Subject: Reception and telemedicine robot for a hospital

Hello,

We fit out hospitals. One customer wants a mannequin-style service robot on wheels for its entrance hall and isolation wards. It greets visitors, lets a doctor talk to a patient through a tablet, and carries medicines to the bedside so that staff go in less often. We expect to take three a year, at a middle price. It stands in public view, so it must look like a finished figure, with no wiring or machinery showing, and it must wipe clean.

It should be 1.4 to 1.75 m tall, with the middle of the tablet 1.0 to 1.3 m up. It has to drive through doors with 750 mm clear width and turn round within a 1 m circle. We need at least 0.4 m/s, 8 mm door sills, 1 in 10 ramps (also standing there without power) and five hours on a charge. The site's chargers are for 25.6 V lithium iron phosphate packs. Two people must be able to lift it, so 50 kg at most.

It carries 2 kg of medicines under lock. Only named staff may open it, each opening is recorded, and staff must still get in with a flat battery. It must stop for people, obstacles and stair edges, have an emergency stop, and be wheeled aside without tools when dead.

The hospital applies its stability tests for medical equipment: upright on a 10 degree slope, and a push of 15% of the weight at 1.5 m height.

The tablet is 240 x 172 x 7 mm and weighs half a kilo. Its support should use the VESA 75 pattern, so that another screen can follow.

A small machine-building workshop will make it. It does no laminating, and moulds can't be paid for at this number.

Regards

---

**What the brief asks of the structure**

The figure is tall and light, and the doors keep it narrow, so stability governs. I size the drives at the 50 kg limit. My mass estimate is 38 kg (373 N), with the centre of mass 292 mm up and 103 mm behind the drive axle. Both are to be measured. The push test then asks 0.15 x 373 N x 1.5 m = 84 N m.

**A skirt that hides a wide stance and still passes a door**

1. *Three-lobed skirt, about 615 wide and 635 long.* Two front lobes cover the drive wheels and one tail lobe the casters. A round hem through the front lobes has a radius of 372 mm. It would be 744 mm wide and leave 3 mm each side in a 750 mm door. The lobed hem leaves 67 mm.

2. *Drive wheels in front, 420 mm apart, and two casters in the tail.* Driving the wheels against each other turns the robot about the middle of their axle. The tail sweeps a circle of about 880 mm.
 - Wheels under the middle of the body would sweep less. The hem is narrower there, and the track would fall to about 350 mm.
 - A single tail caster, trailing, puts the sideways tipping line 128 mm from the centre of mass. Two casters, 134 mm apart, put it at 156 mm.

3. *A 6 mm steel base plate.* About 0.2 m² of it weighs 9 kg, 26 mm above the floor. Aluminium would save 6 kg exactly where weight helps.

4. *Anti-tip rollers and glides.* A 75 mm roller stands inside the hem on each flank, 3 mm clear of the floor. Two nylon glides sit under the nose, 17 mm up, which just clears the foot of a 1 in 10 ramp.

**Wheels that climb a sill and stand still without power**

5. *150 mm wheels.* A driven wheel climbs an 8 mm edge if friction exceeds the tangent of the contact angle. That is 0.50 for a 150 mm wheel and 0.65 for a 100 mm wheel, against about 0.6 for polyurethane on a dry floor. A 125 mm wheel would climb, but at 60 rpm it gives 0.39 m/s, which is too slow. The 150 mm wheel gives 0.47 m/s.

6. *A 60 W brushless motor with a 50:1 gearhead on each side.* It gives 0.191 x 50 x 0.85 = 8.1 N m. At 50 kg the ramp asks 49 N x 0.075 m / 2 = 1.8 N m per wheel, and the sill about 5.9 N m. A spring-applied brake of 0.12 N m holds 6 N m at the wheel.

7. *A separate 12 mm axle of C45 steel.* It runs in two 6201 bearings with centres 20 mm apart, and a coupling joins it to the gearhead, which carries almost no weight. The wheel stands 25 mm beyond the outer bearing. At 50 kg, 174 N x 25 mm on 12 mm diameter is 26 MPa, and the outer bearing carries 392 N of its roughly 3 kN static rating. A bump that lifts the wheel to its upper stop puts 413 N on it: 61 MPa and 930 N.

8. *A suspension that stays still until it meets a bump.* Rigid brackets would pass the full knock of a sill up the figure, and soft springs would let it sway. Each drive hangs in a 4 mm steel cradle on two pins. A spring holds it on a rubber buffer with about 42 N/mm x 9 mm = 378 N, or 378 x 90 / 140 = 243 N at the wheel. The wheel carries 132 N at rest, 174 N at the mass limit. Travel is 4 degrees, 10 mm at the wheel.

**A figure that lifts off its chassis**

9. *A 40 x 40 aluminium mast in two lengths, 210 and 980 mm.* It carries the tablet and the medicine box and stiffens the figure, whose weight stands on the skirt. A one-piece mast would mean stripping the figure to reach the chassis. With a splice, the figure lifts off whole after two screws and one plug behind the hatch. Four pegs under the skirt find slots in brackets as it comes down.

10. *No powered joints in arms, neck or waist.* Nothing in the brief needs a moving arm. The hands turn on pins for posing and are locked by set screws.

11. *Shells of sintered PA12, 3 to 4 mm thick.* This needs no mould or laminating. In return the shells are split to fit the printer, located by lips and pegs, bonded, filled and painted.

12. *A tablet that doesn't load the shell.* Its mount stands on a steel bracket on the mast. Four 12 mm legs on the VESA 75 pattern pass through 18 mm holes in the chest.

**Medicines under lock, with power or without**

13. *A seamless tub behind a door in the hip.* A fingerprint reader releases a 12 V solenoid lock, and a cam lock draws the same bolt by key. The latch edge shuts into a rebate that only the door's staple passes, so a wire finds no straight way to the bolt. A door contact and a bolt switch block driving and record each opening.

**Seeing, stopping and being pushed away**

14. *Sensors under the hem, where nobody sees them.* Five look down for stairs; the front pair stands 111 mm ahead of the wheels' axle. Stopping takes about 70 mm by estimate. Six range sensors look outward under the hem and cover up to about 310 mm height at half a metre. A seventh, behind the tablet, looks down on tables and beds ahead.

15. *One pull knob in a well of the rear hatch.* A Bowden cable opens both brakes, and a quarter turn locks it. The stop button cuts the drives and lets the brakes close, while the tablet stays on.

16. *A 25.6 V, 12 Ah pack low behind the mast.* 307 Wh over five hours allows 61 W. Computer, tablet, sensors, contactor and open brakes take about 36 W before converter losses.

17. *One loom up the mast.* It has plugs behind the hatch and the medicine door, and ends in two jacks behind the tablet. The torso carries no lead.

**Making**

- Shells, door, hatch, medicine box, tablet mount: sintered PA12, painted.
- Base plate, brackets, cradles, battery parts: laser-cut steel, bent where needed, zinc plated. Reamed pivot holes follow bending.
- Electronics tray, waist plate: laser-cut, bent aluminium with pressed-in nuts.
- Axles, pins, sockets, spacers, housings: turned from bar.
- Mast: sawn profile, the lower length tapped at its foot, the upper one drilled in a jig.
- Bought: gearmotors, brakes, wheels, casters, bearings, locks, sensors, battery, drivers, computer. The loose charging plug is bought too; the model leaves it out, so it must be ordered separately.

**Assembly**

1. Bond, fair and paint the shells, and set their inserts.
2. Build both drives, pin them to the channel on the base plate, and add rollers and springs.
3. Add lower mast, casters, battery tray, splice, sensors and electronics; wire the chassis.
4. Lay the loom on the upper mast in the open.
5. Join skirt, hip and mast; fit medicine box, door, torso, tablet, head and hands.
6. Lower the figure, drive two splice screws through the hatch opening and plug it in.
7. Fit battery and clamp, then the hatch.

Fuses, computer and battery are changed through the 200 x 180 mm hatch opening.

**Check against the brief**

- Height 1,550 mm (1,400 to 1,750 asked), tablet 1,156 mm (1,000 to 1,300): met.
- 750 mm door, 1 m circle: met as drawn, at 615 and about 880 mm; to be checked again with the wider stance.
- Mass: 38 kg estimated, 50 allowed; to be weighed. Where two people grip it is to be worked out.
- 0.4 m/s: met, 0.47 at rated motor speed.
- Ramp: met on torque and brake. At the foot the glides clear the ramp by less than 1 mm, which the tyres' squash may take up; to be tested, and the glides shortened if they scrape. At the crest the rollers touch and roll.
- 8 mm sill: to be tested; it depends on floor friction.
- Five hours: to be tested.
- Emergency stop, access by key without power: met.
- 25.6 V chargers: met for voltage. The charge socket carries 5 A; the buyer must say whether the chargers give more, which would need a larger one. The chargers' own plugs don't fit the robot's three-pin socket, so a loose plug that does comes with each robot, to be wired to a charger's lead. A link in it joins the third pin to the minus, which keeps the robot from driving off while it charges.
- VESA 75: met; another screen's holder bolts to the same four nuts on the chest bracket.
- Only named staff, each opening recorded: **missed** for the key, which names nobody and whose openings go unrecorded when the battery is flat. An electronic cam lock must replace the plain one, powered by a key that is issued to one person and logs each opening; its fit is to be worked out. The fingerprint reader doesn't read gloved fingers; whether isolation staff need a card reader is to be asked.
- Wheeled aside when dead: the knob frees the brakes without a tool; the push needed through the gearheads is to be tested.
- No wiring showing: met; leads run inside.
- Wipes clean: not shown. The shells are painted, but the hospital must name its disinfectants and the paint be chosen to stand them.
- 2 kg of medicines: **missed**, though met for load: 20 N x 50 mm / 32 mm pulls only 31 N on an M6 screw. The tub holds only about 0.8 litres, so bulky packs fill it first. Even as dense as water, 2 kg fills 2 litres; the tub must grow beyond that, down into the hollow column, because lock, hinge and stop button leave too little room in the hip; its fit there is to be worked out.
- Stopping for people, obstacles and stairs: **missed** for table edges beside and behind the robot, and for things overhanging ahead above about 1,000 mm at the hem's front, because the seventh sensor looks at least 15 degrees down; otherwise to be tested. Such edges can go unseen, so it reverses at 0.2 m/s at most. Range sensors like the seventh must also look down behind and on both flanks, and one must look up ahead; their places, leads and 5 V supply are to be worked out.
- 10 degree slope: met on the estimated centre of mass; the weakest direction, forward, tips at about 19 degrees.
- Push test: **missed**. Sideways, 373 N x 0.18 m gives at most 67 N m of the 84 asked; backward it is 74. The narrow flanks between the lobes keep the rollers close in. That is too high a price for this skirt, and the robot must not be offered as a support for patients. Drive wheels, rollers and casters must move out, and the hem and stair sensors with them, until each tipping line lies more than 0.15 x 1,500 mm = 225 mm from the centre of mass. The surplus for the lean onto rollers or glides, and the fit in door and circle, are to be worked out.
- Greeting and the doctor's call: tablet, camera, microphone and loudspeaker are there; the software isn't, and must be written and tested.
- Cost: not costed; the parts must be priced, and the buyer must put a figure on a middle price.

The wider stance, added sensors, larger tub and new key lock aren't yet in the model that follows. Stance and sensors hold up its release, because people could be hurt; tub and lock hold up its use for medicines.

design.py (build123d, millimetres) builds the pieces and their assembly, and ends with product, the parts list, where each made piece names the folder of its shop programs. Part 1 of 5:

FILE: design.py
"""Mannequin-style telemedicine robot. It faces -x; its left side is -y."""

import functools
import math
from bisect import bisect
from itertools import accumulate

from build123d import *


# ---- Levels of the figure
HEM_Z = 24
EDGE_R = 3  # the rolled lower edges of skirt and hip
FLARE_Z = 314  # the one-piece skirt is bonded from a column and four quarters
HIP_Z = 670
WAIST_Z = 793
TRIM_T = 3
TORSO_Z = WAIST_Z + TRIM_T
WRIST_Z = 838
BLEND_Z, ARMPIT_Z = 1030, 1088  # arm and trunk begin to swell toward each other, and meet
YOKE_Z = 1172  # the trunk is taller than the printer and is bonded here
SHOULDER_Y = 128  # the arms are bonded on here, and faired
COLLAR_Z = 1282
NECK_Z = 1317
NECK_X = 22
WALL = 3
SKIRT_WALL = 4

# ---- Skirt: radius of the hem at every 15 degrees from the tail to the front
HEM_RADII = [292, 282, 256, 229, 211, 212, 242, 299, 351, 372, 366, 347, 340]
# z, the column's front, back and half width, per cent of flare toward the hem in front and behind
SKIRT_ROWS = [(HEM_Z, 136, 108, 128, 100, 100), (60, 136, 108, 128, 101, 99), (110, 136, 108, 128, 89, 87), (160, 136, 108, 128, 64, 64),
              (210, 136, 108, 128, 37, 39), (260, 136, 108, 128, 19, 21), (320, 135, 107, 127, 8, 8), (390, 131, 103, 124, 2, 2),
              (470, 127, 100, 122, 0, 0), (550, 127, 103, 127, 0, 0), (610, 127, 110, 140, 0, 0), (670, 125, 121, 156, 0, 0)]
SKIRT_FULLNESS = 2.2

# ---- Ovals: z, front x, back x, inner y, outer y, fullness (2 is an ellipse)
HIP_ROWS = [(670, -128, 125, -160, 160, 2.3), (700, -128, 130, -165, 165, 2.3), (740, -123, 131, -163, 163, 2.3), (793, -110, 122, -150, 150, 2.3)]
TORSO_ROWS = [(796, -109, 121, -149, 149, 2.3), (845, -97, 110, -132, 132, 2.35), (900, -85, 99, -113, 113, 2.4), (950, -79, 93, -103, 103, 2.4),
              (1000, -78, 93, -102, 102, 2.4), (1050, -79, 97, -111, 111, 2.5), (1088, -80, 101, -122, 122, 2.6), (1130, -81, 104, -134, 134, 2.7),
              (1170, -81, 104, -142, 142, 2.8), (1205, -76, 101, -146, 146, 2.8), (1235, -65, 95, -144, 144, 2.7), (1255, -52, 88, -134, 134, 2.6),
              (1268, -42, 82, -112, 112, 2.4), (1276, -36, 79, -82, 82, 2.2), (1282, -32, 76, -54, 54, 2)]
ARM_ROWS = [(838, -42, 25, 161, 201, 2.4), (900, -41, 28, 152, 205, 2.4), (960, -39, 29, 144, 208, 2.3), (1020, -37, 32, 138, 209, 2.3),
            (1088, -38, 39, 133, 212, 2.3), (1130, -41, 47, 124, 214, 2.3), (1170, -41, 55, 108, 214, 2.3), (1205, -37, 57, 90, 208, 2.3),
            (1235, -27, 55, 72, 188, 2.3), (1255, -15, 51, 54, 158, 2.2), (1268, -3, 47, 36, 116, 2.1), (1276, 6, 42, 20, 66, 2), (1282, 12, 34, 8, 30, 2)]
SHOULDER_BLEND = [(BLEND_Z, 12), (1060, 18), (1088, 24), (1130, 33), (1170, 38), (1205, 32), (1235, 22), (1255, 14), (1268, 8), (1282, 2)]  # z, width of the blend
COLLAR_PROFILE = [(54, 0), (50, 8), (48.5, 20), (48, 35)]  # radius, height

# ---- Head: z, front x, back x, half width, x of the widest place, fullness in front
FACE_ROWS = [(1317, -10, 30, 12, 10, 2), (1323, -24, 20, 16, 0, 2), (1327, -52, 12, 21, -20, 2), (1331, -82, 10, 29, -32, 2), (1337, -97, 14, 38, -36, 2), (1346, -102, 18, 48, -36, 2),
             (1360, -102, 34, 57, -26, 2), (1378, -101, 54, 64, -14, 2.1), (1400, -97, 81, 69, 0, 2.2), (1420, -94, 103, 73, 10, 2.3),
             (1445, -92, 116, 76, 18, 2.35), (1475, -90, 118, 76, 22, 2.35), (1505, -81, 108, 69, 20, 2.3), (1528, -65, 90, 55, 16, 2.2),
             (1541, -43, 66, 38, 12, 2.1), (1548, -13, 36, 17, 11, 2), (1550, 8, 14, 2, 11, 2)]
NAPE_ROWS = [(1317, -26, 70, 48), (1345, -29, 71, 49), (1365, -32, 78, 53), (1385, -32, 89, 57), (1400, -30, 98, 59), (1420, -24, 103, 58), (1445, -18, 101, 54), (1475, -10, 85, 40)]
JAW_BLEND = [(1317, 6), (1355, 6), (1380, 9), (1400, 18), (1420, 24), (1445, 20), (1475, 8)]  # z, width of the blend from jaw to neck
NOSE_ROWS = [(1396, 0, 12), (1400, 3, 12), (1404, 12, 10.5), (1410, 19, 10), (1417, 17, 9), (1428, 10, 8), (1442, 4, 7.5), (1456, 1.5, 9), (1466, 0, 10)]  # z, height, half width
# y, z, half width, half height, rise: eye socket, lid, brow, cheek, nostril wing, muzzle, upper lip, mouth line, lower lip, the fold below it, chin
FEATURES = [(26, 1444, 17, 13, -10), (33, 1442, 14, 9, 7.5), (34, 1464, 19, 8, 1.5), (46, 1418, 17, 15, 4), (13, 1407, 6, 6, 7), (0, 1380, 25, 19, 4),
            (7, 1384, 11, 5, 3.5), (0, 1378, 19, 2.5, -3), (0, 1371, 15, 5.5, 6), (0, 1360, 15, 5, -2.5), (0, 1346, 18, 10, 3)]
EYE_Y = 33
EYE_Z = 1441
EYE_W = 29
EYE_H = 10
EYEBALL = (-60, 29)
EYEBALL_R = 21
NOSTRIL, NOSTRIL_R = (-104, 7.5, 1401), 3.5
SKULL_ROOM = [(1350, -66, 62, -36, 36, 2), (1378, -80, 78, -53, 53, 2), (1410, -75, 98, -66, 66, 2.1), (1445, -71, 112, -72, 72, 2.2), (1475, -78, 114, -72, 72, 2.2),
              (1505, -74, 104, -65, 65, 2.15), (1527, -59, 85, -51, 51, 2.1), (1540, -33, 58, -31, 31, 2), (1545, -8, 31, -14, 14, 2)]

# ---- Hands, as on the right side: the palm's ovals, then x, y, z and radius along the fingers. The left hand is spread, the right one relaxed.
WRIST_X = -8
WRIST_Y = 181
WRIST_GAP = 2
PALM_ROWS = [(746, -43, 17, 184, 191, 2.4), (751, -50, 23, 180, 195, 2.6), (770, -52, 29, 176, 197, 2.8), (795, -50, 28, 171, 197, 2.7), (820, -44, 25, 166, 197, 2.5), (836, -39, 23, 165, 197, 2.4)]
SPREAD = [[(-24, 181, 821, 10), (-42, 176, 812, 14.5), (-59, 169, 796, 13.5), (-73, 161, 777, 11), (-82, 156, 761, 10)],
          [(-38, 186, 780, 7), (-43, 187, 752, 10), (-48, 185, 732, 9.5), (-54, 179, 711, 9), (-59, 173, 697, 8.5)]]
RELAXED = [[(-22, 181, 823, 9), (-32, 177, 810, 13), (-40, 174, 791, 12.5), (-46, 171, 772, 11), (-49, 171, 756, 9.5)],
           [(-37, 186, 780, 7), (-41, 188, 752, 10), (-44, 187, 732, 9), (-47, 183, 711, 8.5), (-49, 179, 697, 8)]]
FINGERS = [[(-20, 187, 780, 7), (-21, 188, 750, 10), (-24, 187, 725, 9.5), (-27, 183, 701, 9), (-30, 177, 685, 8.5)],
           [(0, 187, 780, 7), (0, 188, 750, 9.5), (-3, 188, 728, 9), (-6, 185, 706, 8.5), (-9, 181, 692, 8)],
           [(17, 186, 782, 6), (19, 187, 756, 8), (18, 187, 739, 8), (15, 186, 722, 7.5), (12, 183, 710, 7)]]

# ---- Shell joints
FLANGE_T = 4
FLANGE_W = 18
PLAY = 0.3
LIP_T, LIP_H = 2.5, 8
PEG_D = 6
PEG_L = 6
PEG_Z = (90, 200)
PEG_INSET = 12
SKIRT_FEET = [(325, 120), (187, 72)]  # radius and degrees of the skirt's feet on the right side
SKIRT_FOOT_Z = 52
SKIRT_PEG = (12, 7, 10)  # root, tip, length
HIP_SCREWS = [(x, side * 110) for x in (-22, 28) for side in (-1, 1)]
HIP_SCREW_HOLE = 5.8  # ISO 273 coarse: the two printed patterns differ by up to 0.7 over their diagonal
HIP_BORE, HIP_MOUTH = (80, 88), (88, 128)  # half axes of the openings below and above
WAIST_SCREWS = [(x, side * 84) for x in (-68, 78) for side in (-1, 1)]
TRIM_PROUD = 1
TAB_Z = 814  # the four screws that hold the torso
TAB_TOP = 826
TAB_SIDE = (15, 130)
TAB_BACK = (101, 42)
TAB_BOSS = (18, 7, 2)  # diameter, length under the screw's head, lead-in
SHOULDER_PEGS = [(12, 1212, 40), (6, 1140, 16)]  # x, z, diameter
YOKE_MOUTH = (-66, 88, 110)  # front, back, half width

# ---- Base
PLATE_Z, PLATE_T = 23, 6  # steel: it keeps the tall figure's centre of mass low
DECK_Z = PLATE_Z + PLATE_T
PLATE_CORNERS = [(140, 150), (50, 196), (-75, 273), (-172, 290), (-268, 245), (-322, 130)]
PLATE_R = 40
PLATE_CHAMFER = 0.5  # where a hand under the hem meets it: outline and wheel slots on both faces, sound holes and threads below
CASTERS = [(182, -67), (182, 67)]  # in the tail; the drive wheels stand in the front lobes and carry two thirds of the weight
CASTER_H = 100
CASTER_D = 75
CASTER_W = 25
CASTER_TRAIL = 25
CASTER_PLATE = 60
CASTER_PITCH = 45
CASTER_WELL = 132
BRIDGE_T = 4
BRIDGE_X = (29, 114, 216)  # toe of the foot, middle of the riser, end of the shelf
BRIDGE_W = (244, 200)  # at the foot, and at the end of the shelf
BRIDGE_Z = CASTER_H + BRIDGE_T
TAIL_T = 3
TAIL_W = 44
TAIL_X = (192, 236.5, 279)  # end of the flange, middle of the leg, toe of the foot
TAIL_HOLES = [(202, -11), (202, 11)]
GLIDES = [(-304, -95), (-304, 95)]  # they meet the floor if the robot is pushed 6 degrees forward, and clear a 1 in 10 ramp
GLIDE = (20, 6)
# An anti-tip roller stands just inside the hem on each flank, meets the floor if the robot is pushed 4 degrees sideways, and rolls over sills.
ROLLER_X, ROLLER_Y = 112, 138  # its axle, and the outer face of its block
ROLLER = (75, 16, 19.8)  # diameter, tread, hub
ROLLER_LIFT = 3
ROLLER_Z = ROLLER[0] / 2 + ROLLER_LIFT
ROLLER_AXLE = (8, 20, 6, 11)  # ISO 7379: shoulder and its length, thread and its length
ROLLER_BLOCK = (40, 15, 25)
ROLLER_PITCH = 28
SKIRT_BRACKET_T = 2
SKIRT_BRACKET_W = 34
SKIRT_BRACKET_RISER = -18
SKIRT_BRACKET_SCREW = (-33, 8)
SKIRT_BRACKET_SLOT = (16, 13)
# Front pair, 110 ahead of the drive wheels and outside their tracks; side pair; tail
DROP_SENSORS = [(-256, -236), (-256, 236), (-20, -220), (-20, 220), (254, 0)]
# x, y and the way it looks: three ahead in one chain, one on each flank, one in the tail. Each stands 3 behind the hem and looks out under it.
RANGE_SENSORS = [(-310, -165, -163), (-324, 0, 180), (-310, 165, 163), (25, -209, -56), (274, 0, 0), (25, 209, 56)]
RANGE_SIZE = (10, 20, 14)
RANGE_SINK = 9
RANGE_LENS = 2  # above its underside
RANGE_FIELD = 60
RANGE_LUG = (40, 44)
RANGE_PITCH = 29
SPEAKER_X = -250
SPEAKER_W = 66
SPEAKER_PITCH = 54
SOUND_D, SOUND_PCD = 11, 36
DECK_HOLDERS = [(-240, -130), (-240, 130)]
# Screwed P-clips, each tight on two sensor leads or on the brakes' release cable: x and y of the loop, and the way that the leads run
LEAD_CLIP = (8, 5, 1, 10)  # the loop's offset from the screw, its bore, the band's thickness and width
DECK_CLIPS = [(-20, -172, -90), (-20, 172, 90)]
SHELF_CLIPS = [(134, -90, 90), (204, -32.5, 180)]  # the tail's leads lie on top of the bridge, with its steel between them and the casters

# ---- Drives, with Y running out from the robot's middle along the axle
DRIVE_X = -145
WHEEL_D = 150
WHEEL_W = 30
TRACK = 420
AXLE_Z = WHEEL_D / 2
WHEEL_SLOT = (132, 44)
GEAR_W = 80  # gearhead of the 80 mm frame: four M5 on 94, shaft 10
GEAR_PCD = 94
GEAR_RATIO = 50
GEAR_PILOT = 26
BRAKE_Y = 3
MOTOR_Y = 16
GEAR_Y = 72
CRADLE_Y = 114
CRADLE_T = 4
HOUSING_Y = CRADLE_Y + CRADLE_T
HOUSING_L = 76
HOUSING_D = 44
HOUSING_FLANGE_D = 70
HOUSING_FLANGE_T = 8.5
HOUSING_PCD = 57
HOUSING_SINK = 9
BEARING_Y = 160
BEARING_BORE = 12  # 6201-2RS
BEARING_D = 32
BEARING_W = 10
SPACER_L = 10
SPACER_D = 16
BEARING_SEAT, SPACER_RING = BEARING_BORE + 0.01, (BEARING_D - 0.1, 27)  # k6 on the axle, H7 in the housing
HUB_Y = BEARING_Y + 2 * BEARING_W + SPACER_L
CIRCLIP_D = 33.7  # DIN 472, 32 x 1.2
CIRCLIP_T = 1.2
CIRCLIP_GROOVE = 1.3
SHAFT_D = 10
SHAFT_PLAY = 0.02
GEAR_SHAFT_END = 140
COUPLING_Y = 126
COUPLING_L = 30
COUPLING_D = 22
COUPLING_KEYWAY = 6.4
AXLE_Y, AXLE_END = GEAR_SHAFT_END + 1, (TRACK + WHEEL_W) / 2 - 1
SMALL_KEY, WHEEL_KEY = (3, 12, 1.8), (4, 16, 2.5)  # DIN 6885: width, length, depth in the shaft
GEAR_KEY_Y = 133
AXLE_KEY_Y = 149
WHEEL_KEY_Y = 200
PIVOT_Y = 70
PIVOT_D = 8
PIVOT_HEAD = (14, 3)
PIVOT_L = 12.5
PIVOT_SLACK = 0.7
CLIP_D = 7  # DIN 6799, 7
CLIP_T = 0.9
CLIP_GROOVE = 1
CHEEK_X = 49
CHEEK_H = 42
CHEEK_NOSE = 15
BUSH_D, BUSH_FLANGE = 12, (18, 1.5)
CHANNEL_X = 51
CHANNEL_T = 3
CHANNEL_L = 176
CHANNEL_SCREWS = (60, 110)
SEAT_Z = 50  # underside of the cradle's spring seat, above the axle
SEAT_R = 18  # the seat's margin round the post
POST_X = 36
POST_Y = 160
POST_D = 18
STEM_D = 8
TOMMY_D = 5
TOMMY_Z = 35
SWING = 4  # degrees upward: 10 mm at the wheel
SEAT_SLOT = (16, 10)  # the stem stays free until either buffer is squeezed, and over the pivot's end float
SEAT_SLOT_OUT = 2  # its centre lies outboard of the post, because the seat swings inward as it rises
BUFFER_T = 6
BUFFER_D = 18
BUFFER_GAP = 7
SPRING_WIRE = 4
SPRING_D = 28
SPRING_COILS = 4.5
SPRING_L = 40
SPRING_FREE = 49
CAP_D = 30
CAP_T = 3
CAP_SPIGOT = 18.5
POST_L = AXLE_Z + SEAT_Z - BUFFER_T - DECK_Z
STEM_L = 2 * BUFFER_T + BUFFER_GAP + CRADLE_T
CAP_L = SPRING_L - BUFFER_GAP - BUFFER_T
POST_THREADS, AXLE_THREAD = ((6, 14, 18), (5, 17, 20)), (5, 11, 14)  # diameter, thread depth, drilled depth

# ---- Mast and what it carries
MAST_X = 5
MAST_W = 40  # 40 x 40 profile, slot 8
LOWER_MAST_L = 210
UPPER_MAST_L = 980
MAST_GAP = 2  # the skirt's brackets set the figure's height, and the splice follows
MAST_BORE = 6.8
MAST_THREAD = 24
SLOT = [(4, 20), (4, 15.5), (10, 15.5), (10, 13), (4.75, 7.75)]
MAST_CORNER_R, MAST_VOID = 4, (15, 5)
MAST_FRONT, MAST_BACK = MAST_X - MAST_W / 2, MAST_X + MAST_W / 2
SPLICE_Z = DECK_Z + LOWER_MAST_L + MAST_GAP / 2
UPPER_MAST_Z = SPLICE_Z + MAST_GAP / 2
SPLICE_T = 3
SPLICE_L = 100
SPLICE_LEG = 28
SPLICE_HOLES = (12, 38)
PLUG_BRACKET_Z = (294, 690)  # behind the hatch on the right, behind the door on the left
PLUG_BRACKET_T = 2
PLUG_BRACKET = (44, 30, 58)  # shelf, width, height
PLUG_BRACKET_HOLES = (24, 48)
BODY_PLUG_OUT = 28
LOOM_PLUG_D, POWER_PLUG_D = 16, 25
ANGLE_T = 3
ANGLE_W = 36
ANGLE_FOOT = 52
ANGLE_H = 62
ANGLE_FOOT_HOLES = (20, 42)
ANGLE_MAST_HOLES = (24, 50)
BATTERY = (77, 181, 167)  # sold to 2 mm each way, so it lies between rubber stops, a sliding clamp and foam pads
TRAY_T = 2
TRAY_Z = DECK_Z + BRIDGE_T
TRAY_W = 240
TRAY_END = 108
TRAY_TOP = 185
TRAY_SHOULDER = 55
TRAY_TAB = (24, 22)  # width, height
TRAY_MAST_Z = (125, 171)
TRAY_X, TRAY_SCREWS = 73, (50, 216)
BATTERY_STOP = (12, 10.1, 5)
BATTERY_STOPS = [(-60, 60), (60, 60), (0, 148)]  # y and z on the upright
SIDE_STOP_Y, SIDE_STOP_Z = BATTERY[1] / 2 + BATTERY_STOP[2], 48
PAD = (20, 50, 6)
PAD_GAP = 4.5
PAD_Y = 55  # two pads lie under the battery, and one on it
TRAY_FLOOR = TRAY_Z + TRAY_T
BATTERY_X, BATTERY_Z = MAST_BACK + TRAY_T + BATTERY_STOP[2] + BATTERY[0] / 2, TRAY_FLOOR + PAD_GAP
CLAMP_T = 3
CLAMP_W = 56
CLAMP_LIP = 25
CLAMP_HOLES = [(134, -16), (134, 16)]
CLAMP_SLOT = 12
RELEASE_X, RELEASE_Z = 193, 150  # the brakes' release knob stands in the clamp's upturned toe
RELEASE_D = 10
RELEASE_L = 24
RELEASE_TRAVEL = 12
RELEASE_KNOB = (22, 18, 30)  # diameter, and where it begins and ends
RELEASE_WELL = (58, 40, 8)  # in the hatch: width, height, and how far its floor lies behind the toe
RACK_T = 2
RACK_W = 256
RACK_Z = (70, 296)
RACK_LIP = 14
RACK_CLIP = (13, 150, 8)  # a P-clip on an ear of each lip: behind the tray's face, z, and the ear's radius
RACK_MAST_Z = (105, 190)
RACK_PAD = (40, 115, 5)  # it leaves room for the upper mast to come down behind the tray
# Units on the electronics tray: middle (across, z), size, and where their screws stand from the middle. Fuse block, computer and power socket are on its back, and face the hatch.
DRIVER_AT = [(80, 134), (-80, 134)]
DRIVER_SIZE = (56, 84, 28)
DRIVER_HOLES = [(0, -48), (0, 48)]
CONTACTOR_AT = [(0, 148)]
CONTACTOR_SIZE = (40, 44, 38)
CONTACTOR_HOLES = [(-26, 0), (26, 0)]
FUSE_BLOCK_AT = [(-48, 238)]
FUSE_BLOCK_SIZE = (44, 84, 24)
FUSE_BLOCK_HOLES = [(0, -48), (0, 48)]
CONVERTER_AT = [(-92, 245)]
CONVERTER_SIZE = (32, 46, 18)
CONVERTER_HOLES = [(0, -29), (0, 29)]
POWER_SOCKET_AT = (-96, 268)
EAR_T = 2
BOARD_AT = (0, 245)
BOARD_SIZE = (140, 84)
BOARD_PITCH = (132, 76)
BOARD_T = 1.6
BOARD_PLUGS = {"supply": (-63, 16), "right range": (-63, -13), "right side sensor": (-63, -26),
               "tail range": (63, 26), "tail sensor": (63, 13), "left range": (63, -13), "left side sensor": (63, -26),
               "right driver": (-49, -35), "contactor": (-34, -35), "right brake": (-21.5, -35), "left brake": (-6.5, -35), "right front sensor": (7.5, -35), "front ranges": (20, -35),
               "left front sensor": (32.5, -35), "left driver": (49, -35),
               "computer": (-48, 35), "stop button": (-35, 35), "lock": (-20, 35), "reader": (-3, 35), "chest range": (13, 35), "charge pilot": (34, 35)}
DRIVER_PLUGS = {"supply": (0, 30), "signal": (-16, 30), "motor": (0, -8)}
CONTACTOR_PLUGS = {"load": (3, 12), "coil": (-12, 12)}
FUSE_BLOCK_PLUGS = {"plus": (-14, 34), "minus": (-14, 20), "board": (14, 34), "converter": (14, 20), "right driver": (14, 6), "left driver": (0, 34), "contactor": (0, 12)}
CONVERTER_PLUGS = {"supply": (0, -12), "computer": (-8, 12), "tablet": (8, 12)}
COMPUTER_PLUGS = {"supply": (-20, 10), "serial": (14, 0)}
PLUG_W, PLUG_H = 10, 8
USB_PLUG = (32, 16, 8)
COMPUTER_AT, COMPUTER_PITCH = (88, 245), (58, 49)  # Raspberry Pi pattern, M2.5; its ports point down and its card up
STANDOFF_L = 10
WAIST_T = 3
WAIST_CORNERS = [(89, 92), (55, 118), (-30, 118), (-76, 92), (-92, 40)]
GROMMET_X, GROMMET_D = -48, 12
BOX_T = 3
BOX_W = 110
BOX_H = 88
BOX_R = 8
BOX_LIP = 22
BOX_GAP = 1  # from the box and from the hip's rebate to the shut door
BOX_Z = 731
BOX_SCREW_Z = (724, 756)  # above the lip
DOOR_W = 172
DOOR_H = 94
DOOR_T = 6
DOOR_GAP = 1.5
DOOR_HINGE = (109, 68)
HINGE_D = 4
HINGE_L = 120
KNUCKLE_D = 9
KNUCKLE_H = 80
HINGE_BUSH = (5.5, 6, 9.5, 0.75)  # diameter, length, flange and its thickness
HEEL_L = 15
DOOR_SWING = 90
DOOR_X = 93
LUG = (84, 103, 7, 16)  # the open door's stops: from x, to x, width, height
LEDGE = (96, 110, 90)  # under the box: from x, to x, width
SCOOP_X = (114, 125)  # its floor, and the back of its lip
SCOOP_Y = (-34, -22, 10)  # its blind end, the lip's edge, its open end
SCOOP_H = 28
LATCH_TURN = -13  # the bolt points at the hinge
LOCK_R = 155
LOCK_Z = 700
LOCK_SIZE = (27, 28, 18)
LOCK_HOLES = [(-19, -8), (-19, 8)]
BOLT_W = 10
BOLT_TRAVEL = 10
STAPLE_R = 135
STAPLE = (-12, 39, 8, 22)  # nose, root, thickness, height
STAPLE_EYE = (12, 14)
BOLT_TAIL = (4, 16, 23.5)  # the bolt's manual release: stem, head, and the head's place behind the lock's middle
KEY_AT = (28, 19, 738)  # the key lock's seat: out from the bolt, behind the lock's middle, and z
KEY_D, KEY_FLATS, KEY_L = 19, 16, 20  # the standard double-D cam lock
KEY_WELL = 26
KEY_SQUARE = 6
KEY_CAM = (30, 8, 2)  # arm, width, thickness
CONTACT_AT = (32.5, 758)  # the door contact's face, out from the bolt, and z
CONTACT = (8, 20)
MAGNET = (6, 3)
MAGNET_GAP = 4
PORT = (91, 128, 43)  # x, y and the way that the hip's skin faces at the stop button and the reader
STOP_Z = 752
STOP_D = 22  # the 22 mm standard hole
STOP_WELL = (56, 20)  # diameter, depth
READER_Z = 700
READER_D = 25
READER_WELL = (32, 5)
READER_BOSS = 10
HATCH_Z = 208  # low on the tail
HATCH_SIZE = (200, 180)
HATCH_R = 14
HATCH_GAP = 1
HATCH_SEATS = [(120, 25, 290, FLARE_Z), (230, 42, 130, 108)]  # x, y and z of a pair of screws, and the z at which their lugs root
HATCH_LUG = (14, 16, 6)  # length, width, margin beyond the screw
HATCH_BOSS = 4
PANEL_AT, PANEL_TILT = (164, 205), 40  # x and z of the recess in the hatch
PANEL_SIZE = (104, 44)
PANEL_T = 3
FUSE_AT = (-32, 15)  # across, thread
SWITCH_AT = (0, 20)
SOCKET_AT = (32, 16)
LOOM_CLIP_Z = (500, 960)

# ---- Tablet, on a VESA 75 pattern
TABLET = (240, 172, 7)
TABLET_R = 12
TABLET_Z = 1156
TABLET_X = -101
GLASS_T = 1
VESA = 75
MOUNT_X, WING_X = -83, -57
MOUNT_LEG_D = 12
CHEST_HOLE_D = 18  # the legs and the tablet's plug pass the shell with room to spare
JACK_D = 8
LEAD_D = 24
CHEST_T = 2
CHEST_W = 96
CHEST_H = 96
CHEST_MAST_PITCH = 50
MOUNT_W = 96
MOUNT_FLOOR = 5
MOUNT_SCREW_PITCH = 36
MOUNT_SCREW_DEPTH = 10.5
HOLDER_T = 2
HOLDER_H = 130
HOLDER_LEG = 18
HOLDER_PLAY = 1.5  # between the plate's free leg and the mount
HOLDER_EYE = 7.3  # for the heads of the two M4 that carry that leg
CHEST_RANGE = (-93, 1080, 45)  # x, z and dip of the range sensor behind the tablet's lower edge
CHEST_RANGE_ARM = (5, 9)
LEAD_WAY = 6

# ---- Neck and wrists
SPIGOT_D = 50
SPIGOT_BORE = 30
SPIGOT_L = 40
SPIGOT_FLANGE = (80, 3)
SPIGOT_PCD = 66
SPIGOT_SINK = 8
SPIGOT_GROOVE = (47, 23, 29)
NECK_BORE = 42
NECK_SCREW_Z = NECK_Z - SPIGOT_SINK + (SPIGOT_GROOVE[1] + SPIGOT_GROOVE[2]) / 2
SOCKET_D = 18
SOCKET_L = 26
PIN_D = 10
PIN_PLAY = 0.05
PIN_UP = 24
PIN_DOWN = 24
PIN_COLLAR = 16
PIN_GROOVE = (8, 4.2)
PIN_GROOVE_Z = 14
WRIST_TURNS = [(-10.7, 31.7), (-31.7, 14)]  # left and right, until a finger meets the hip

# ---- Fasteners
CLEARANCE = {2.5: 2.9, 3: 3.4, 4: 4.5, 5: 5.5, 6: 6.6, 8: 9}
PITCH = {2.5: 0.45, 3: 0.5, 4: 0.7, 5: 0.8, 6: 1, 8: 1.25, 12: 1}  # M12 is the sensors' fine thread
CLINCH = {4: (5.4, 7.9, 2), 5: (6.4, 8.7, 2), 6: (8.7, 11, 4)}  # shank, body, height
INSERT_L = {3: 5, 4: 8, 5: 8, 6: 10}
STANDOFF_D = 4.2
LEAD_IN = 0.5


# ---- Sculpting

def faired(rows):
    """A smooth curve through a table's rows. Gives the row at a share (0 to 1) of its length."""
    run = [0, *accumulate(math.dist(a, b) for a, b in zip(rows, rows[1:]))]
    steps = [b - a for a, b in zip(run, run[1:])]
    bends = []
    for column in zip(*rows):
        upper, bend = [0], [0]
        for k in range(1, len(rows) - 1):
            pivot = 2 * (steps[k - 1] + steps[k]) - steps[k - 1] * upper[-1]
            kink = (column[k + 1] - column[k]) / steps[k] - (column[k] - column[k - 1]) / steps[k - 1]
            upper.append(steps[k] / pivot)
            bend.append((6 * kink - steps[k - 1] * bend[-1]) / pivot)
        bend.append(0)
        for k in range(len(rows) - 2, 0, -1):
            bend[k] -= upper[k] * bend[k + 1]
        bends.append(bend)

    def row(share):
        k = min(max(bisect(run, share * run[-1]) - 1, 0), len(steps) - 1)
        b = (share * run[-1] - run[k]) / steps[k]
        a = 1 - b
        return [a * p + b * q + ((a ** 3 - a) * m[k] + (b ** 3 - b) * m[k + 1]) * steps[k] ** 2 / 6 for p, q, m in zip(rows[k], rows[k + 1], bends)]
    return row


def crossing(inside, near, far):
    """Where, between near and far, the test stops being true."""
    for _ in range(26):
        middle = (near + far) / 2
        near, far = (middle, far) if inside(middle) else (near, middle)
    return near


def by_height(rows):
    """The same curve, asked by z."""
    row = faired(rows)
    return functools.cache(lambda z: row(crossing(lambda share: row(share)[0] < z, -0.02, 1.02))[1:])


skirt_at, hip_at, torso_at, arm_at, blend_at = map(by_height, (SKIRT_ROWS, HIP_ROWS, TORSO_ROWS, ARM_ROWS, SHOULDER_BLEND))
face_at, nape_at, jaw_at, nose_at, skull_at, palm_at = map(by_height, (FACE_ROWS, NAPE_ROWS, JAW_BLEND, NOSE_ROWS, SKULL_ROOM, PALM_ROWS))


def levels(low, high, count):
    return [low + (high - low) * k / (count - 1) for k in range(count)]


def polar(radius, degrees):
    return radius * math.cos(math.radians(degrees)), radius * math.sin(math.radians(degrees))


def oval_radius(a, b, fullness, degrees):
    c, s = polar(1, degrees)
    return (abs(c / a) ** fullness + abs(s / b) ** fullness) ** (-1 / fullness)


def oval(x0, x1, y0, y1, fullness, count=36):
    """Points round an oval, from its back anticlockwise."""
    spots = [polar(oval_radius(1, 1, fullness, 360 * k / count), 360 * k / count) for k in range(count)]
    return [((x0 + x1 + u * (x1 - x0)) / 2, (y0 + y1 + v * (y1 - y0)) / 2) for u, v in spots]


def depth_in(x, y, x0, x1, y0, y1, fullness):
    """How far a point lies inside an oval."""
    a, b = (x1 - x0) / 2, (y1 - y0) / 2
    u, v = abs(x - x0 - a) / a + 1e-9, abs(y - y0 - b) / b + 1e-9
    size = (u ** fullness + v ** fullness) ** (1 / fullness)
    return (1 - size) / math.hypot((u / size) ** (fullness - 1) / a, (v / size) ** (fullness - 1) / b)


def blend(a, b, width):
    """Two depths joined by a fillet."""
    return max(a, b) + max(width - abs(a - b), 0) ** 2 / (4 * width)


def spaced(points, shares):
    """Points at the given shares of the length of a chain of points."""
    run = [0, *accumulate(math.dist(a, b) for a, b in zip(points, points[1:]))]
    spots = [(min(bisect(run, share * run[-1]), len(run) - 1), share * run[-1]) for share in shares]
    return [tuple(p + (q - p) * (s - run[k - 1]) / (run[k] - run[k - 1]) for p, q in zip(points[k - 1], points[k])) for k, s in spots]


def both_sides(half):
    """A half outline from back to front, closed by its mirror image."""
    return [*half, *((x, -y) for x, y in half[-2:0:-1])]


def inset(outline, z, wall):
    """An outline moved in by a wall that is measured square to the sloping skin."""
    ring, above, out = outline(z), outline(z + 0.5), []
    for k, (x, y) in enumerate(ring):
        (x0, y0), (x1, y1) = ring[k - 1], ring[(k + 1) % len(ring)]
        nx, ny, _ = Vector(y0 - y1, x1 - x0).normalized()
        slope = 2 * ((above[k][0] - x) * nx + (above[k][1] - y) * ny)
        out.append((x + nx * wall * math.hypot(1, slope), y + ny * wall * math.hypot(1, slope)))
    return out


def closed_curve(points):
    return Face(Wire([Edge.make_spline(points, periodic=True, parameters=list(range(len(points) + 1)))]))


def section(outline, z, wall=0):
    return closed_curve([Vector(x, y, z) for x, y in (inset(outline, z, wall) if wall else outline(z))])


def sections(outline, heights, wall=0):
    return [section(outline, z, wall) for z in heights]


def skirt_outline(z):
    front, back, half, flare_front, flare_back = skirt_at(z)
    points = []
    for k, hem in enumerate(HEM_RADII):
        degrees = 180 * k / (len(HEM_RADII) - 1)
        column = oval_radius(back if degrees < 90 else front, half, SKIRT_FULLNESS, degrees)
        flare = (flare_back + (flare_front - flare_back) * math.sin(math.radians(degrees / 2)) ** 2) / 100
        points.append(polar(column + (hem - column) * flare, degrees))
    return both_sides(points)


def hip_outline(z):
    return oval(*hip_at(z))


def waist_outline(z):
    return oval(*torso_at(z))


def skull_outline(z):
    return oval(*skull_at(z))


def palm_outline(z):
    return oval(*palm_at(z), count=24)


def figure(z, wall, alone):
    """Tells what lies in the blend of trunk and arm at a height, or in the room behind its wall, and gives its middle in x. Well under the armpit, each stands alone."""
    z += 1.2 * wall * max((z - ARMPIT_Z) / (COLLAR_Z - ARMPIT_Z), 0) ** 4
    own = alone(z)
    share = min(max((z - BLEND_Z) / 45, 0), 1)
    if not share:
        return (lambda x, y: depth_in(x, y, *own) > wall), (own[0] + own[1]) / 2
    trunk, arm, width = torso_at(z), arm_at(z), blend_at(z)[0]
    middle = share * (trunk[0] + trunk[1] + 3 * (arm[0] + arm[1])) / 8 + (1 - share) * (own[0] + own[1]) / 2
    return (lambda x, y: blend(depth_in(x, y, *trunk), depth_in(x, y, *arm), width) > wall), middle


def flank(inside, middle, way, low, high, fan=False):
    """The front (way -1) or back (way 1) of a figure from one y to another; with fan, on round its outer tip."""
    places = [low + (high - low) * (1 - polar(1, degrees)[0]) / 2 for degrees in levels(0, 180, 60)]
    chain = [(middle + way * crossing(lambda r: inside(middle + way * r, y), 0, 140), y) for y in places]
    for c, s in (polar(1, degrees) for degrees in levels(3, 90, 30) if fan):
        r = crossing(lambda r: inside(middle + way * r * c, high + r * s), 0, 140)
        chain.append((middle + way * r * c, high + r * s))
    return chain


def flat_at(inside, middle, start, limit):
    """Going from start toward limit: the y at which the figure thins out, or the limit if it runs on into its neighbour."""
    def thick(y):
        return inside(middle - 1, y) and inside(middle + 1, y)

    places = levels(start, limit, 120)
    return next((crossing(thick, a, b) for a, b in zip(places, places[1:]) if not thick(b)), limit)


def open_curve(points, z):
    return Edge.make_spline([Vector(x, y, z) for x, y in points], parameters=list(range(len(points))))


def trunk_section(z, wall=0):
    """Front and back of the trunk, between the faces that take the arms."""
    inside, middle = figure(z, wall, torso_at)
    side = flat_at(inside, middle, 60, 170 if z < BLEND_Z else SHOULDER_Y + (-wall if wall else 2))
    halves = [spaced(flank(inside, middle, way, 0, side), [1 - 0.6 * t - 0.4 * t * t for t in levels(1, 0, 15)]) for way in (1, -1)]
    back, front = (open_curve([(x, -way * y) for x, y in half[:0:-1]] + [(x, way * y) for x, y in half], z) for way, half in zip((1, -1), halves))
    return Face(Wire([back, Edge.make_line(back @ 1, front @ 0), front, Edge.make_line(front @ 1, back @ 0)]))


def arm_section(z, wall=0):
    inside, middle = figure(z, wall, arm_at)
    tip = crossing(lambda y: inside(middle, y), sum(arm_at(z)[2:4]) / 2, 260)
    limit = SHOULDER_Y + wall if wall else SHOULDER_Y - 2 - 34 * max((z - YOKE_Z) / 100, 0) ** 2
    side = flat_at(inside, middle, tip - 4, limit)
    back, front = (spaced(flank(inside, middle, way, side, (side + tip) / 2, fan=True), levels(0, 1, 15)) for way in (1, -1))
    skin = open_curve(back + front[-2::-1], z)
    return Face(Wire([skin, Edge.make_line(skin @ 1, skin @ 0)]))


def yoke_section(z, wall=0):
    inside, middle = figure(z, wall, torso_at)
    tip = crossing(lambda y: inside(middle, y), 0, 260)
    back, front = (spaced(flank(inside, middle, way, 0, 0.8 * tip, fan=True), levels(0, 1, 19)) for way in (1, -1))
    return closed_curve([Vector(x, y, z) for x, y in both_sides(back + front[-2::-1])])


def even_levels(rows, low, high, count):
    """Heights that lie evenly along the skin."""
    row = faired(rows)
    return [low, *(row(share)[0] for share in levels(*(crossing(lambda share: row(share)[0] < z, 0, 1) for z in (low, high)), count)[1:-1]), high]


def relief(y, z):
    """How far nose, lips, brows and cheeks stand out of the plain face."""
    rise = sum(h * math.exp(-((side * y - fy) / w) ** 2 - ((z - fz) / t) ** 2) for fy, fz, w, t, h in FEATURES for side in ((1, -1) if fy else (1,)))
    if NOSE_ROWS[0][0] < z < NOSE_ROWS[-1][0]:
        height, half = nose_at(z)
        rise += height * math.exp(-abs(y / half) ** 2.3)
    return rise


def head_outline(z):
    front, back, half, widest, fullness = face_at(z)
    nape = nape_at(z) if z < NAPE_ROWS[-1][0] else None
    middle = min(widest, (front + back) / 2) if z > FACE_ROWS[4][0] else -8

    def inside(x, y):
        reach = widest - front if x < widest else back - widest
        depth = depth_in(x, y, widest - reach, widest + reach, -half, half, fullness if x < widest else 2.1)
        return (blend(depth, depth_in(x, y, nape[0], nape[1], -nape[2], nape[2], 2), jaw_at(z)[0]) if nape else depth) > 0

    rays = [polar(1, degrees) for degrees in levels(0, 180, 121)]
    chain = [(middle + r * c, r * s) for c, s in rays for r in [crossing(lambda r: inside(middle + r * c, r * s), 0, 140)]]
    points = spaced(chain, [1 - 0.38 * t - 0.62 * t ** 3 for t in levels(1, 0, 41)])
    return both_sides([(x - relief(y, z) * min(max((middle - x) / 30, 0), 1), y) for x, y in points])


def digit(rows):
    """Round sections along a thumb or finger, closed by a domed tip."""
    row, tip = faired(rows), rows[-1][3]
    length = sum(math.dist(a, b) for a, b in zip(rows, rows[1:]))
    profile = [(share, row(share)[3]) for share in levels(0, 1, 30)] + [(1 + tip * s / length, tip * c) for c, s in (polar(1, d) for d in levels(6, 82, 14))]
    rings = []
    for along, radius in spaced([(share * length, r) for share, r in profile], levels(0, 1, 27)):
        at, ahead = (Vector(*row(along / length + step)[:3]) for step in (0, 0.01))
        rings.append(Face(Wire.make_circle(radius, Plane(at, x_dir=Vector(0, 1, 0).cross(ahead - at), z_dir=ahead - at))))
    return rings

# ---- Features that many pieces share

STANDING = (Align.CENTER, Align.CENTER, Align.MIN)
HANGING = (Align.CENTER, Align.CENTER, Align.MAX)
UP, DOWN, FORE, AFT, LEFT, RIGHT = (0, 0, 1), (0, 0, -1), (-1, 0, 0), (1, 0, 0), (0, -1, 0), (0, 1, 0)


def facing(origin, way):
    """A place whose z points that way."""
    return Plane(origin, x_dir=AFT if way[2] else UP, z_dir=way).location


def grid(across, along):
    return [(u * across / 2, v * along / 2) for u in (-1, 1) for v in (-1, 1)]


def ring_of(diameter, count, start=0):
    return [polar(diameter / 2, start + 360 * k / count) for k in range(count)]


def block(x0, x1, y0, y1, z0, z1):
    return Solid.make_box(abs(x1 - x0), abs(y1 - y0), abs(z1 - z0), Plane((min(x0, x1), min(y0, y1), min(z0, z1))))


def polygon(points, radius=0):
    face = Face(Wire.make_polygon(points))
    face = face if face.normal_at().Z > 0 else Face(Wire.make_polygon(points[::-1]))
    return face.fillet_2d(radius, face.vertices()) if radius else face


def turned(profile):
    """The half section of a round piece, from (diameter, z) corners."""
    return Face(Wire.make_polygon([(d / 2, 0, z) for d, z in profile]))


@functools.cache
def round_part(*profile):
    with BuildPart() as part:
        revolve(turned(profile))
    return part.part


def folded(path, thickness):
    """The section of sheet bent square along a middle line, with an inner radius of one thickness."""
    path = [Vector(p) for p in path]
    lefts = [(b - a).normalized().rotate(Axis.Z, 90) * thickness / 2 for a, b in zip(path, path[1:])]
    shifts = [lefts[0], *(a + b for a, b in zip(lefts, lefts[1:])), lefts[-1]]
    face = polygon([p + s for p, s in zip(path, shifts)] + [p - s for p, s in zip(path, shifts)][::-1])
    for corner, before, after in zip(path[1:], lefts, lefts[1:]):
        inward = (before + after) * math.copysign(1, before.cross(after).Z)
        for point, radius in ((corner + inward, thickness), (corner - inward, 2 * thickness)):
            face = face.fillet_2d(radius, [face.vertices().sort_by_distance(point)[0]])
    return face


def sheet_corners(part, thickness, near):
    """The short edges across the sheet that lie at the free corners which the test picks."""
    return [e for e in part.edges().filter_by(GeomType.LINE) if abs(e.length - thickness) < 1e-6 and near(e.center())]


def blind_thread(d, depth, drilled, z, way):
    """Corners of a tapped hole in a turned section, from its mouth at z to the drill's point."""
    core = d - PITCH[d]
    return [(d, z), (d, z + way * depth), (core, z + way * depth), (core, z + way * drilled), (0, z + way * (drilled + 0.3 * core))]


@functools.cache
def insert_seat(d):
    """The hole for a heat-set insert, with room for the screw's tip."""
    with BuildPart() as seat:
        revolve(turned([(0, 0), (d + 1, 0), (d + 1, -INSERT_L[d]), (d + 0.4, -INSERT_L[d]), (d + 0.4, -INSERT_L[d] - 3), (0, -INSERT_L[d] - 3)]))
    return seat.part


def arcs_through(points):
    """A closed outline of arcs, each through three points."""
    return Face(Wire([Edge.make_three_point_arc(points[k], points[k + 1], points[(k + 2) % len(points)]) for k in range(0, len(points), 2)]))


def oval_lip(half_x, half_y, thickness=LIP_T):
    """A lip that enters an elliptic opening."""
    with BuildSketch() as lip:
        Ellipse(half_x - PLAY, half_y - PLAY)
        Ellipse(half_x - PLAY - thickness, half_y - PLAY - thickness, mode=Mode.SUBTRACT)
    return lip.sketch


# ---- Skirt

FAR = 400
HATCH_PLANE = Plane((0, 0, HATCH_Z), x_dir=RIGHT, z_dir=AFT).offset(60)
HATCH_SCREWS = [facing((x, side * y, z), AFT) for side in (-1, 1) for x, y, z, _ in HATCH_SEATS]
RELEASE = facing((RELEASE_X, 0, RELEASE_Z), AFT)
RANGES = [Pos(x, y) * Rot(0, 0, way) for x, y, way in RANGE_SENSORS]
PANEL = Plane((PANEL_AT[0], 0, PANEL_AT[1]), x_dir=RIGHT, z_dir=Vector(AFT).rotate(Axis.Y, -PANEL_TILT))


@functools.cache
def skirt_body(wall=0):
    with BuildPart() as body:
        loft(sections(skirt_outline, levels(HEM_Z - bool(wall), HIP_Z - FLANGE_T * bool(wall), 27), wall))
    return body.part


def seam_point(degrees, z, depth):
    """A point under the skirt's skin, on the seam at that angle."""
    x, y = inset(skirt_outline, z, depth)[degrees // 15]
    return Vector(*polar(math.hypot(x, y), degrees), z)


def seam_window(degrees):
    """What a seam's flange leaves open. The flange is narrow at the hem, where it passes the base plate."""
    edge = [seam_point(degrees, z, min(2 * SKIRT_WALL + max(z - 40, 0) / 2, FLANGE_W + 2)) for z in [HEM_Z - 1, 40, 64, *levels(90, FLARE_Z + 1, 13)]]
    return Face(Wire.make_polygon([(0, 0, HEM_Z - 1), *edge, (0, 0, FLARE_Z + 1)]))


def hatch_lugs(side, reach=0, play=0):
    """The blocks behind the hatch's screws on one side; with reach, they run on into the skin."""
    length, width, margin = HATCH_LUG
    half = width / 2 + play
    return [block(x - length, x + reach, side * y - half, side * y + half, z + math.copysign(margin + play, z - root), root) for x, y, z, root in HATCH_SEATS]


def hem_relief():
    """The hem is bevelled from below over each range sensor, along the top of its field."""
    face, lens = RANGE_SIZE[0] / 2, DECK_Z - RANGE_SINK + RANGE_LENS
    run, rise = polar(24, RANGE_FIELD / 2)
    with BuildPart() as relief:
        with BuildSketch(Plane.XZ):
            add(polygon([(face, lens), (face + run, lens), (face + run, lens + rise)]))
        extrude(amount=RANGE_SIZE[1] / 2 + 2, both=True)
    return relief.part


def skirt_quarter(end, side):
    """A quarter of the flare; end is -1 in front, side is -1 on the left. Pegs on the right and front quarters enter the others' flanges."""
    middle_seam = 0 if end > 0 else 180
    radius, degrees = SKIRT_FEET[end > 0]
    root, tip, length = SKIRT_PEG
    foot = Rot(0, 0, side * degrees) * Pos(radius, 0, SKIRT_FOOT_Z)
    pegs = [(seam_point(90, z, PEG_INSET), AFT, end < 0) for z in PEG_Z] + [(seam_point(middle_seam, z, PEG_INSET), LEFT, side > 0) for z in (PEG_Z if end < 0 else PEG_Z[:1])]
    with BuildPart() as opening:  # for the hatch
        with BuildSketch(HATCH_PLANE):
            RectangleRounded(*HATCH_SIZE, HATCH_R)
        extrude(amount=FAR)
        add(hatch_lugs(side), mode=Mode.SUBTRACT)
    relief = hem_relief()
    with BuildPart() as room:
        add(skirt_body(SKIRT_WALL))
        add(block(end * FLANGE_T, end * FAR, side * FLANGE_T, side * FAR, 0, FLARE_Z - FLANGE_T), mode=Mode.INTERSECT)
        add(foot * block(-9, 40, -11, 11, 0, 16), mode=Mode.SUBTRACT)
        if end > 0:
            add(hatch_lugs(side, reach=FAR), mode=Mode.SUBTRACT)
    with BuildPart() as quarter:
        add(skirt_body())
        add(block(0, end * FAR, 0, side * FAR, 0, FLARE_Z), mode=Mode.INTERSECT)
        fillet(quarter.faces().sort_by(Axis.Z)[0].edges().sort_by(SortBy.LENGTH)[-1], EDGE_R)
        add(room.part, mode=Mode.SUBTRACT)
        extrude(seam_window(middle_seam), FLANGE_T + 1, dir=(0, side, 0), mode=Mode.SUBTRACT)
        extrude(seam_window(90).rotate(Axis.Z, 90 - 90 * side), FLANGE_T + 1, dir=(end, 0, 0), mode=Mode.SUBTRACT)
        extrude(section(skirt_outline, FLARE_Z, FLANGE_W), 2 * FLANGE_T, dir=DOWN, mode=Mode.SUBTRACT)
        with Locations([place for place, (x, y, _) in zip(RANGES, RANGE_SENSORS) if x * end > 0 and y * side >= 0]):
            add(relief, mode=Mode.SUBTRACT)
        with Locations(foot * Rot(180, 0, 0)):  # it finds the slot in its bracket as the figure comes down
            Cone(root / 2, tip / 2, length, align=STANDING)
        for at, way, peg in pegs:
            with Locations(facing((at.X, side * at.Y, at.Z), way)):
                if peg:
                    Cone(PEG_D / 2, PEG_D / 2 - LEAD_IN, PEG_L, align=STANDING)
                else:
                    Cylinder(PEG_D / 2 + PLAY, PEG_L, align=STANDING, mode=Mode.SUBTRACT)
        if end > 0:
            add(opening.part, mode=Mode.SUBTRACT)
            with Locations(HATCH_SCREWS):
                add(insert_seat(4), mode=Mode.SUBTRACT)
    return quarter.part

def make_skirt_front_left():
    return skirt_quarter(-1, -1)


def make_skirt_front_right():
    return skirt_quarter(-1, 1)


def make_skirt_rear_left():
    return skirt_quarter(1, -1)


def make_skirt_rear_right():
    return skirt_quarter(1, 1)


def make_skirt_column():
    with BuildPart() as room:
        add(skirt_body(SKIRT_WALL))
        add(block(-FAR, FAR, -FAR, FAR, FLARE_Z + FLANGE_T, HIP_Z), mode=Mode.INTERSECT)
        with Locations([(x, y, HIP_Z) for x, y in HIP_SCREWS]):
            Cylinder(8, 14, align=HANGING, mode=Mode.SUBTRACT)
    with BuildPart() as column:
        add(skirt_body())
        add(block(-FAR, FAR, -FAR, FAR, FLARE_Z, HIP_Z + 1), mode=Mode.INTERSECT)
        add(room.part, mode=Mode.SUBTRACT)
        extrude(section(skirt_outline, FLARE_Z, FLANGE_W + PLAY), LIP_H, dir=DOWN)
        extrude(section(skirt_outline, FLARE_Z, FLANGE_W + PLAY + LIP_T), LIP_H + 1, both=True, mode=Mode.SUBTRACT)
        with BuildSketch(Plane.XY.offset(HIP_Z)):
            Ellipse(*HIP_BORE)
        extrude(amount=-FLANGE_T - 1, mode=Mode.SUBTRACT)
        with Locations([(x, y, HIP_Z) for x, y in HIP_SCREWS]):
            add(insert_seat(5), mode=Mode.SUBTRACT)
    return column.part


def make_rear_hatch():  # battery, fuses, computer and splice are reached through it
    width, height, floor = RELEASE_WELL
    well = Plane(RELEASE).offset(floor)
    with BuildPart() as room:
        add(skirt_body(SKIRT_WALL))
        with BuildSketch(PANEL.offset(-PANEL_T)):
            RectangleRounded(PANEL_SIZE[0] + 2 * PANEL_T, PANEL_SIZE[1] + 2 * PANEL_T, 10 + PANEL_T)
        extrude(amount=60, mode=Mode.SUBTRACT)
        with BuildSketch(well.offset(-PANEL_T)):
            RectangleRounded(height + 2 * PANEL_T, width + 2 * PANEL_T, HATCH_R + PANEL_T)
        extrude(amount=80, mode=Mode.SUBTRACT)
        with Locations(HATCH_SCREWS):
            Cylinder(6.5, 40, align=STANDING, mode=Mode.SUBTRACT)
    with BuildPart() as hatch:
        with BuildSketch(HATCH_PLANE):
            RectangleRounded(HATCH_SIZE[0] - 2 * HATCH_GAP, HATCH_SIZE[1] - 2 * HATCH_GAP, HATCH_R - HATCH_GAP)
        extrude(amount=FAR)
        add(skirt_body(), mode=Mode.INTERSECT)
        add(room.part, mode=Mode.SUBTRACT)
        add(hatch_lugs(-1, play=HATCH_GAP) + hatch_lugs(1, play=HATCH_GAP), mode=Mode.SUBTRACT)
        with BuildSketch(PANEL):
            RectangleRounded(*PANEL_SIZE, 10)
        extrude(amount=60, mode=Mode.SUBTRACT)
        with BuildSketch(well):
            RectangleRounded(height, width, HATCH_R)
        extrude(amount=80, mode=Mode.SUBTRACT)
        with Locations(well):  # the hatch comes off over the release knob
            Cylinder(RELEASE_KNOB[0] / 2 + 2, PANEL_T, align=HANGING, mode=Mode.SUBTRACT)
        for across, thread in (FUSE_AT, SWITCH_AT, SOCKET_AT):
            with Locations(PANEL.location * Pos(across, 0)):
                Cylinder(thread / 2 + PLAY, PANEL_T, align=HANGING, mode=Mode.SUBTRACT)
        with Locations(HATCH_SCREWS):
            Cylinder(CLEARANCE[4] / 2, HATCH_BOSS, align=STANDING, mode=Mode.SUBTRACT)
            with Locations((0, 0, HATCH_BOSS)):
                Cylinder(4.2, 40, align=STANDING, mode=Mode.SUBTRACT)
    return hatch.part


# ---- Hip, with the medicine door

DOOR_PLANE = Plane((DOOR_X, 0, BOX_Z), x_dir=RIGHT, z_dir=AFT)
LATCH = Pos(DOOR_HINGE) * Rot(0, 0, LATCH_TURN)
LOCK_AT = LATCH * Pos(0, -LOCK_R, LOCK_Z)
BOLT_Z = LOCK_Z + LOCK_SIZE[2] / 2
LOCK_SCREWS = [tuple((LOCK_AT * Pos(at)).position)[:2] for at in LOCK_HOLES]
HEEL_Y = DOOR_HINGE[1] - KNUCKLE_D / 2  # where the open door's heel lies
STOP_SEAT, READER_SEAT = (Pos(PORT[:2]) * Rot(0, 0, PORT[2]) * facing((-depth, 0, z), AFT) for (_, depth), z in ((STOP_WELL, STOP_Z), (READER_WELL, READER_Z)))
KEY_SEAT = LATCH * facing((KEY_AT[0], -LOCK_R - KEY_AT[1], KEY_AT[2]), AFT)
CONTACT_SEAT = LATCH * facing((CONTACT_AT[0], -STAPLE_R, CONTACT_AT[1]), AFT)
MAGNET_SEAT = CONTACT_SEAT * Pos(0, 0, MAGNET_GAP)
# Each bush stands on the back of its flange. The door rests on the lower pair of flanges, and has play under the upper.
DOOR_BUSHES = [facing((*DOOR_HINGE, BOX_Z + way * KNUCKLE_H / 2), (0, 0, way)) for way in (-1, 1)]
HIP_BUSHES = [bush * Pos(0, 0, 2 * HINGE_BUSH[3] + play) * Rot(180, 0, 0) for bush, play in zip(DOOR_BUSHES, (0, PLAY))]
BUSH_SEAT = (HINGE_BUSH[0] / 2 + 0.1, HINGE_BUSH[1])  # the bushes are glued in with the pin through them


@functools.cache
def hip_body(wall=0):
    rim = FLANGE_T * bool(wall)
    with BuildPart() as body:
        loft(sections(hip_outline, levels(HIP_Z + rim, WAIST_Z - rim, 7), wall))
    return body.part


def lip_section(depth):
    """The waist's outline so far inside the torso's skin at the top of the hip's lip."""
    return Pos(0, 0, -LIP_H - 2) * section(waist_outline, WAIST_Z + LIP_H + 2, depth)


def make_hip_shell():
    """From the box to the latch edge the door shuts into a rebate, which only its staple passes: no shim or wire finds the bolt."""
    sill, lintel, ear = BOX_Z - DOOR_H / 2, BOX_Z + DOOR_H / 2, LOCK_HOLES[0][0] - 6
    rebate, (nose, root, thick, high) = DOOR_T + BOX_GAP, STAPLE
    jamb = block(DOOR_X, FAR, -DOOR_W / 2 - WALL, -BOX_W / 2 - BOX_GAP, sill - WALL, lintel + WALL)
    with BuildPart() as opening:
        with BuildSketch(DOOR_PLANE):
            RectangleRounded(DOOR_W, DOOR_H, 8)
        extrude(amount=50)
        add(hip_body(rebate) & jamb, mode=Mode.SUBTRACT)
    with BuildPart() as room:
        add(hip_body(WALL))
        add(jamb - hip_body(rebate + WALL), mode=Mode.SUBTRACT)
        add(LOCK_AT * block(ear, LOCK_SIZE[0] / 2, -LOCK_SIZE[1] / 2, LOCK_SIZE[1] / 2, HIP_Z - LOCK_Z, 0), mode=Mode.SUBTRACT)
        add(LATCH * block(ear, nose, -STAPLE_R - 5, -STAPLE_R + 1, HIP_Z, BOLT_Z), mode=Mode.SUBTRACT)  # the shut door's stop
        add([block(LUG[0], FAR, HEEL_Y - LUG[2], DOOR_W / 2, *heights) for heights in ((HIP_Z, sill), (lintel, WAIST_Z))], mode=Mode.SUBTRACT)
        with Locations([(x, y, WAIST_Z) for x, y in WAIST_SCREWS]):
            Cylinder(7, 13, align=HANGING, mode=Mode.SUBTRACT)
        for seat, diameter, floor in ((STOP_SEAT, STOP_WELL[0], WALL), (READER_SEAT, READER_WELL[0], READER_BOSS), (KEY_SEAT, KEY_WELL, WALL), (CONTACT_SEAT, CONTACT[0], CONTACT[1] - 5)):
            with Locations(seat * Pos(0, 0, -floor)):
                Cylinder(diameter / 2 + WALL, 40, align=STANDING, mode=Mode.SUBTRACT)
    with BuildPart() as hip:
        add(hip_body())
        fillet(hip.faces().sort_by(Axis.Z)[0].edges(), EDGE_R)
        add(room.part, mode=Mode.SUBTRACT)
        add(opening.part, mode=Mode.SUBTRACT)
        with Locations(LATCH * Pos(0, -STAPLE_R, BOLT_Z)):  # the staple's way
            add(block(LOCK_SIZE[0] / 2, root + WALL, -thick / 2 - BOX_GAP, 3 * thick, -high / 2 - DOOR_GAP, high / 2 + DOOR_GAP), mode=Mode.SUBTRACT)
        with Locations(CONTACT_SEAT):
            Cylinder(CONTACT[0] / 2 + 0.2, 2 * CONTACT[1], mode=Mode.SUBTRACT)
        with Locations(KEY_SEAT):
            Cylinder(KEY_WELL / 2, 40, align=STANDING, mode=Mode.SUBTRACT)
        with BuildSketch(Plane(KEY_SEAT)):
            Circle(KEY_D / 2 + PLAY)
            Rectangle(KEY_WELL, KEY_FLATS + 2 * PLAY, mode=Mode.INTERSECT)
        extrude(amount=-WALL, mode=Mode.SUBTRACT)
        add([block(*LUG[:2], HEEL_Y - LUG[2], HEEL_Y, *heights) for heights in ((sill, sill + LUG[3]), (lintel - LUG[3], lintel))])
        add(block(*LEDGE[:2], -LEDGE[2] / 2, LEDGE[2] / 2, HIP_Z + 1, BOX_Z - BOX_H / 2 - 2 * PLAY))
        with Locations((*DOOR_HINGE, BOX_Z)):
            Cylinder(KNUCKLE_D / 2, DOOR_H + 2)
        with Locations(HIP_BUSHES):
            Cylinder(KNUCKLE_D / 2 + 1, KNUCKLE_H, align=STANDING, mode=Mode.SUBTRACT)
            Cylinder(*BUSH_SEAT, align=HANGING, mode=Mode.SUBTRACT)
        for seat, (diameter, _), thread, floor in ((STOP_SEAT, STOP_WELL, STOP_D, WALL), (READER_SEAT, READER_WELL, READER_D, READER_BOSS)):
            with Locations(seat):
                Cylinder(diameter / 2, 40, align=STANDING, mode=Mode.SUBTRACT)
                Cylinder(thread / 2 + PLAY, floor, align=HANGING, mode=Mode.SUBTRACT)
        with Locations((*DOOR_HINGE, WAIST_Z)):  # the waist trim shuts the pin in
            Cylinder(HINGE_D / 2 + 0.2, HINGE_L, align=HANGING, mode=Mode.SUBTRACT)
        with BuildSketch(Plane.XY.offset(HIP_Z)):
            add(oval_lip(*HIP_BORE))
        extrude(amount=-FLANGE_T)
        with BuildSketch(Plane.XY.offset(HIP_Z)):
            Ellipse(HIP_BORE[0] - PLAY - LIP_T, HIP_BORE[1] - PLAY - LIP_T)
            with Locations(HIP_SCREWS):
                Circle(HIP_SCREW_HOLE / 2)
        extrude(amount=FLANGE_T, mode=Mode.SUBTRACT)
        with BuildSketch(Plane.XY.offset(WAIST_Z)):
            with Locations((MAST_X, 0)):
                Ellipse(*HIP_MOUTH)
            with Locations(LOCK_SCREWS):  # the driver's way to the lock
                Circle(9)
            with Locations(WAIST_SCREWS):
                Circle(8, mode=Mode.SUBTRACT)
        extrude(amount=-FLANGE_T, mode=Mode.SUBTRACT)
        extrude(lip_section(WALL + 2 * PLAY) - lip_section(WALL + 2 * PLAY + 2), LIP_H + 2, dir=UP)
        with Locations([(x, y, WAIST_Z) for x, y in WAIST_SCREWS]):
            add(insert_seat(5), mode=Mode.SUBTRACT)
        with Locations([(x, y, LOCK_Z) for x, y in LOCK_SCREWS]):
            add(insert_seat(3), mode=Mode.SUBTRACT)
    return hip.part
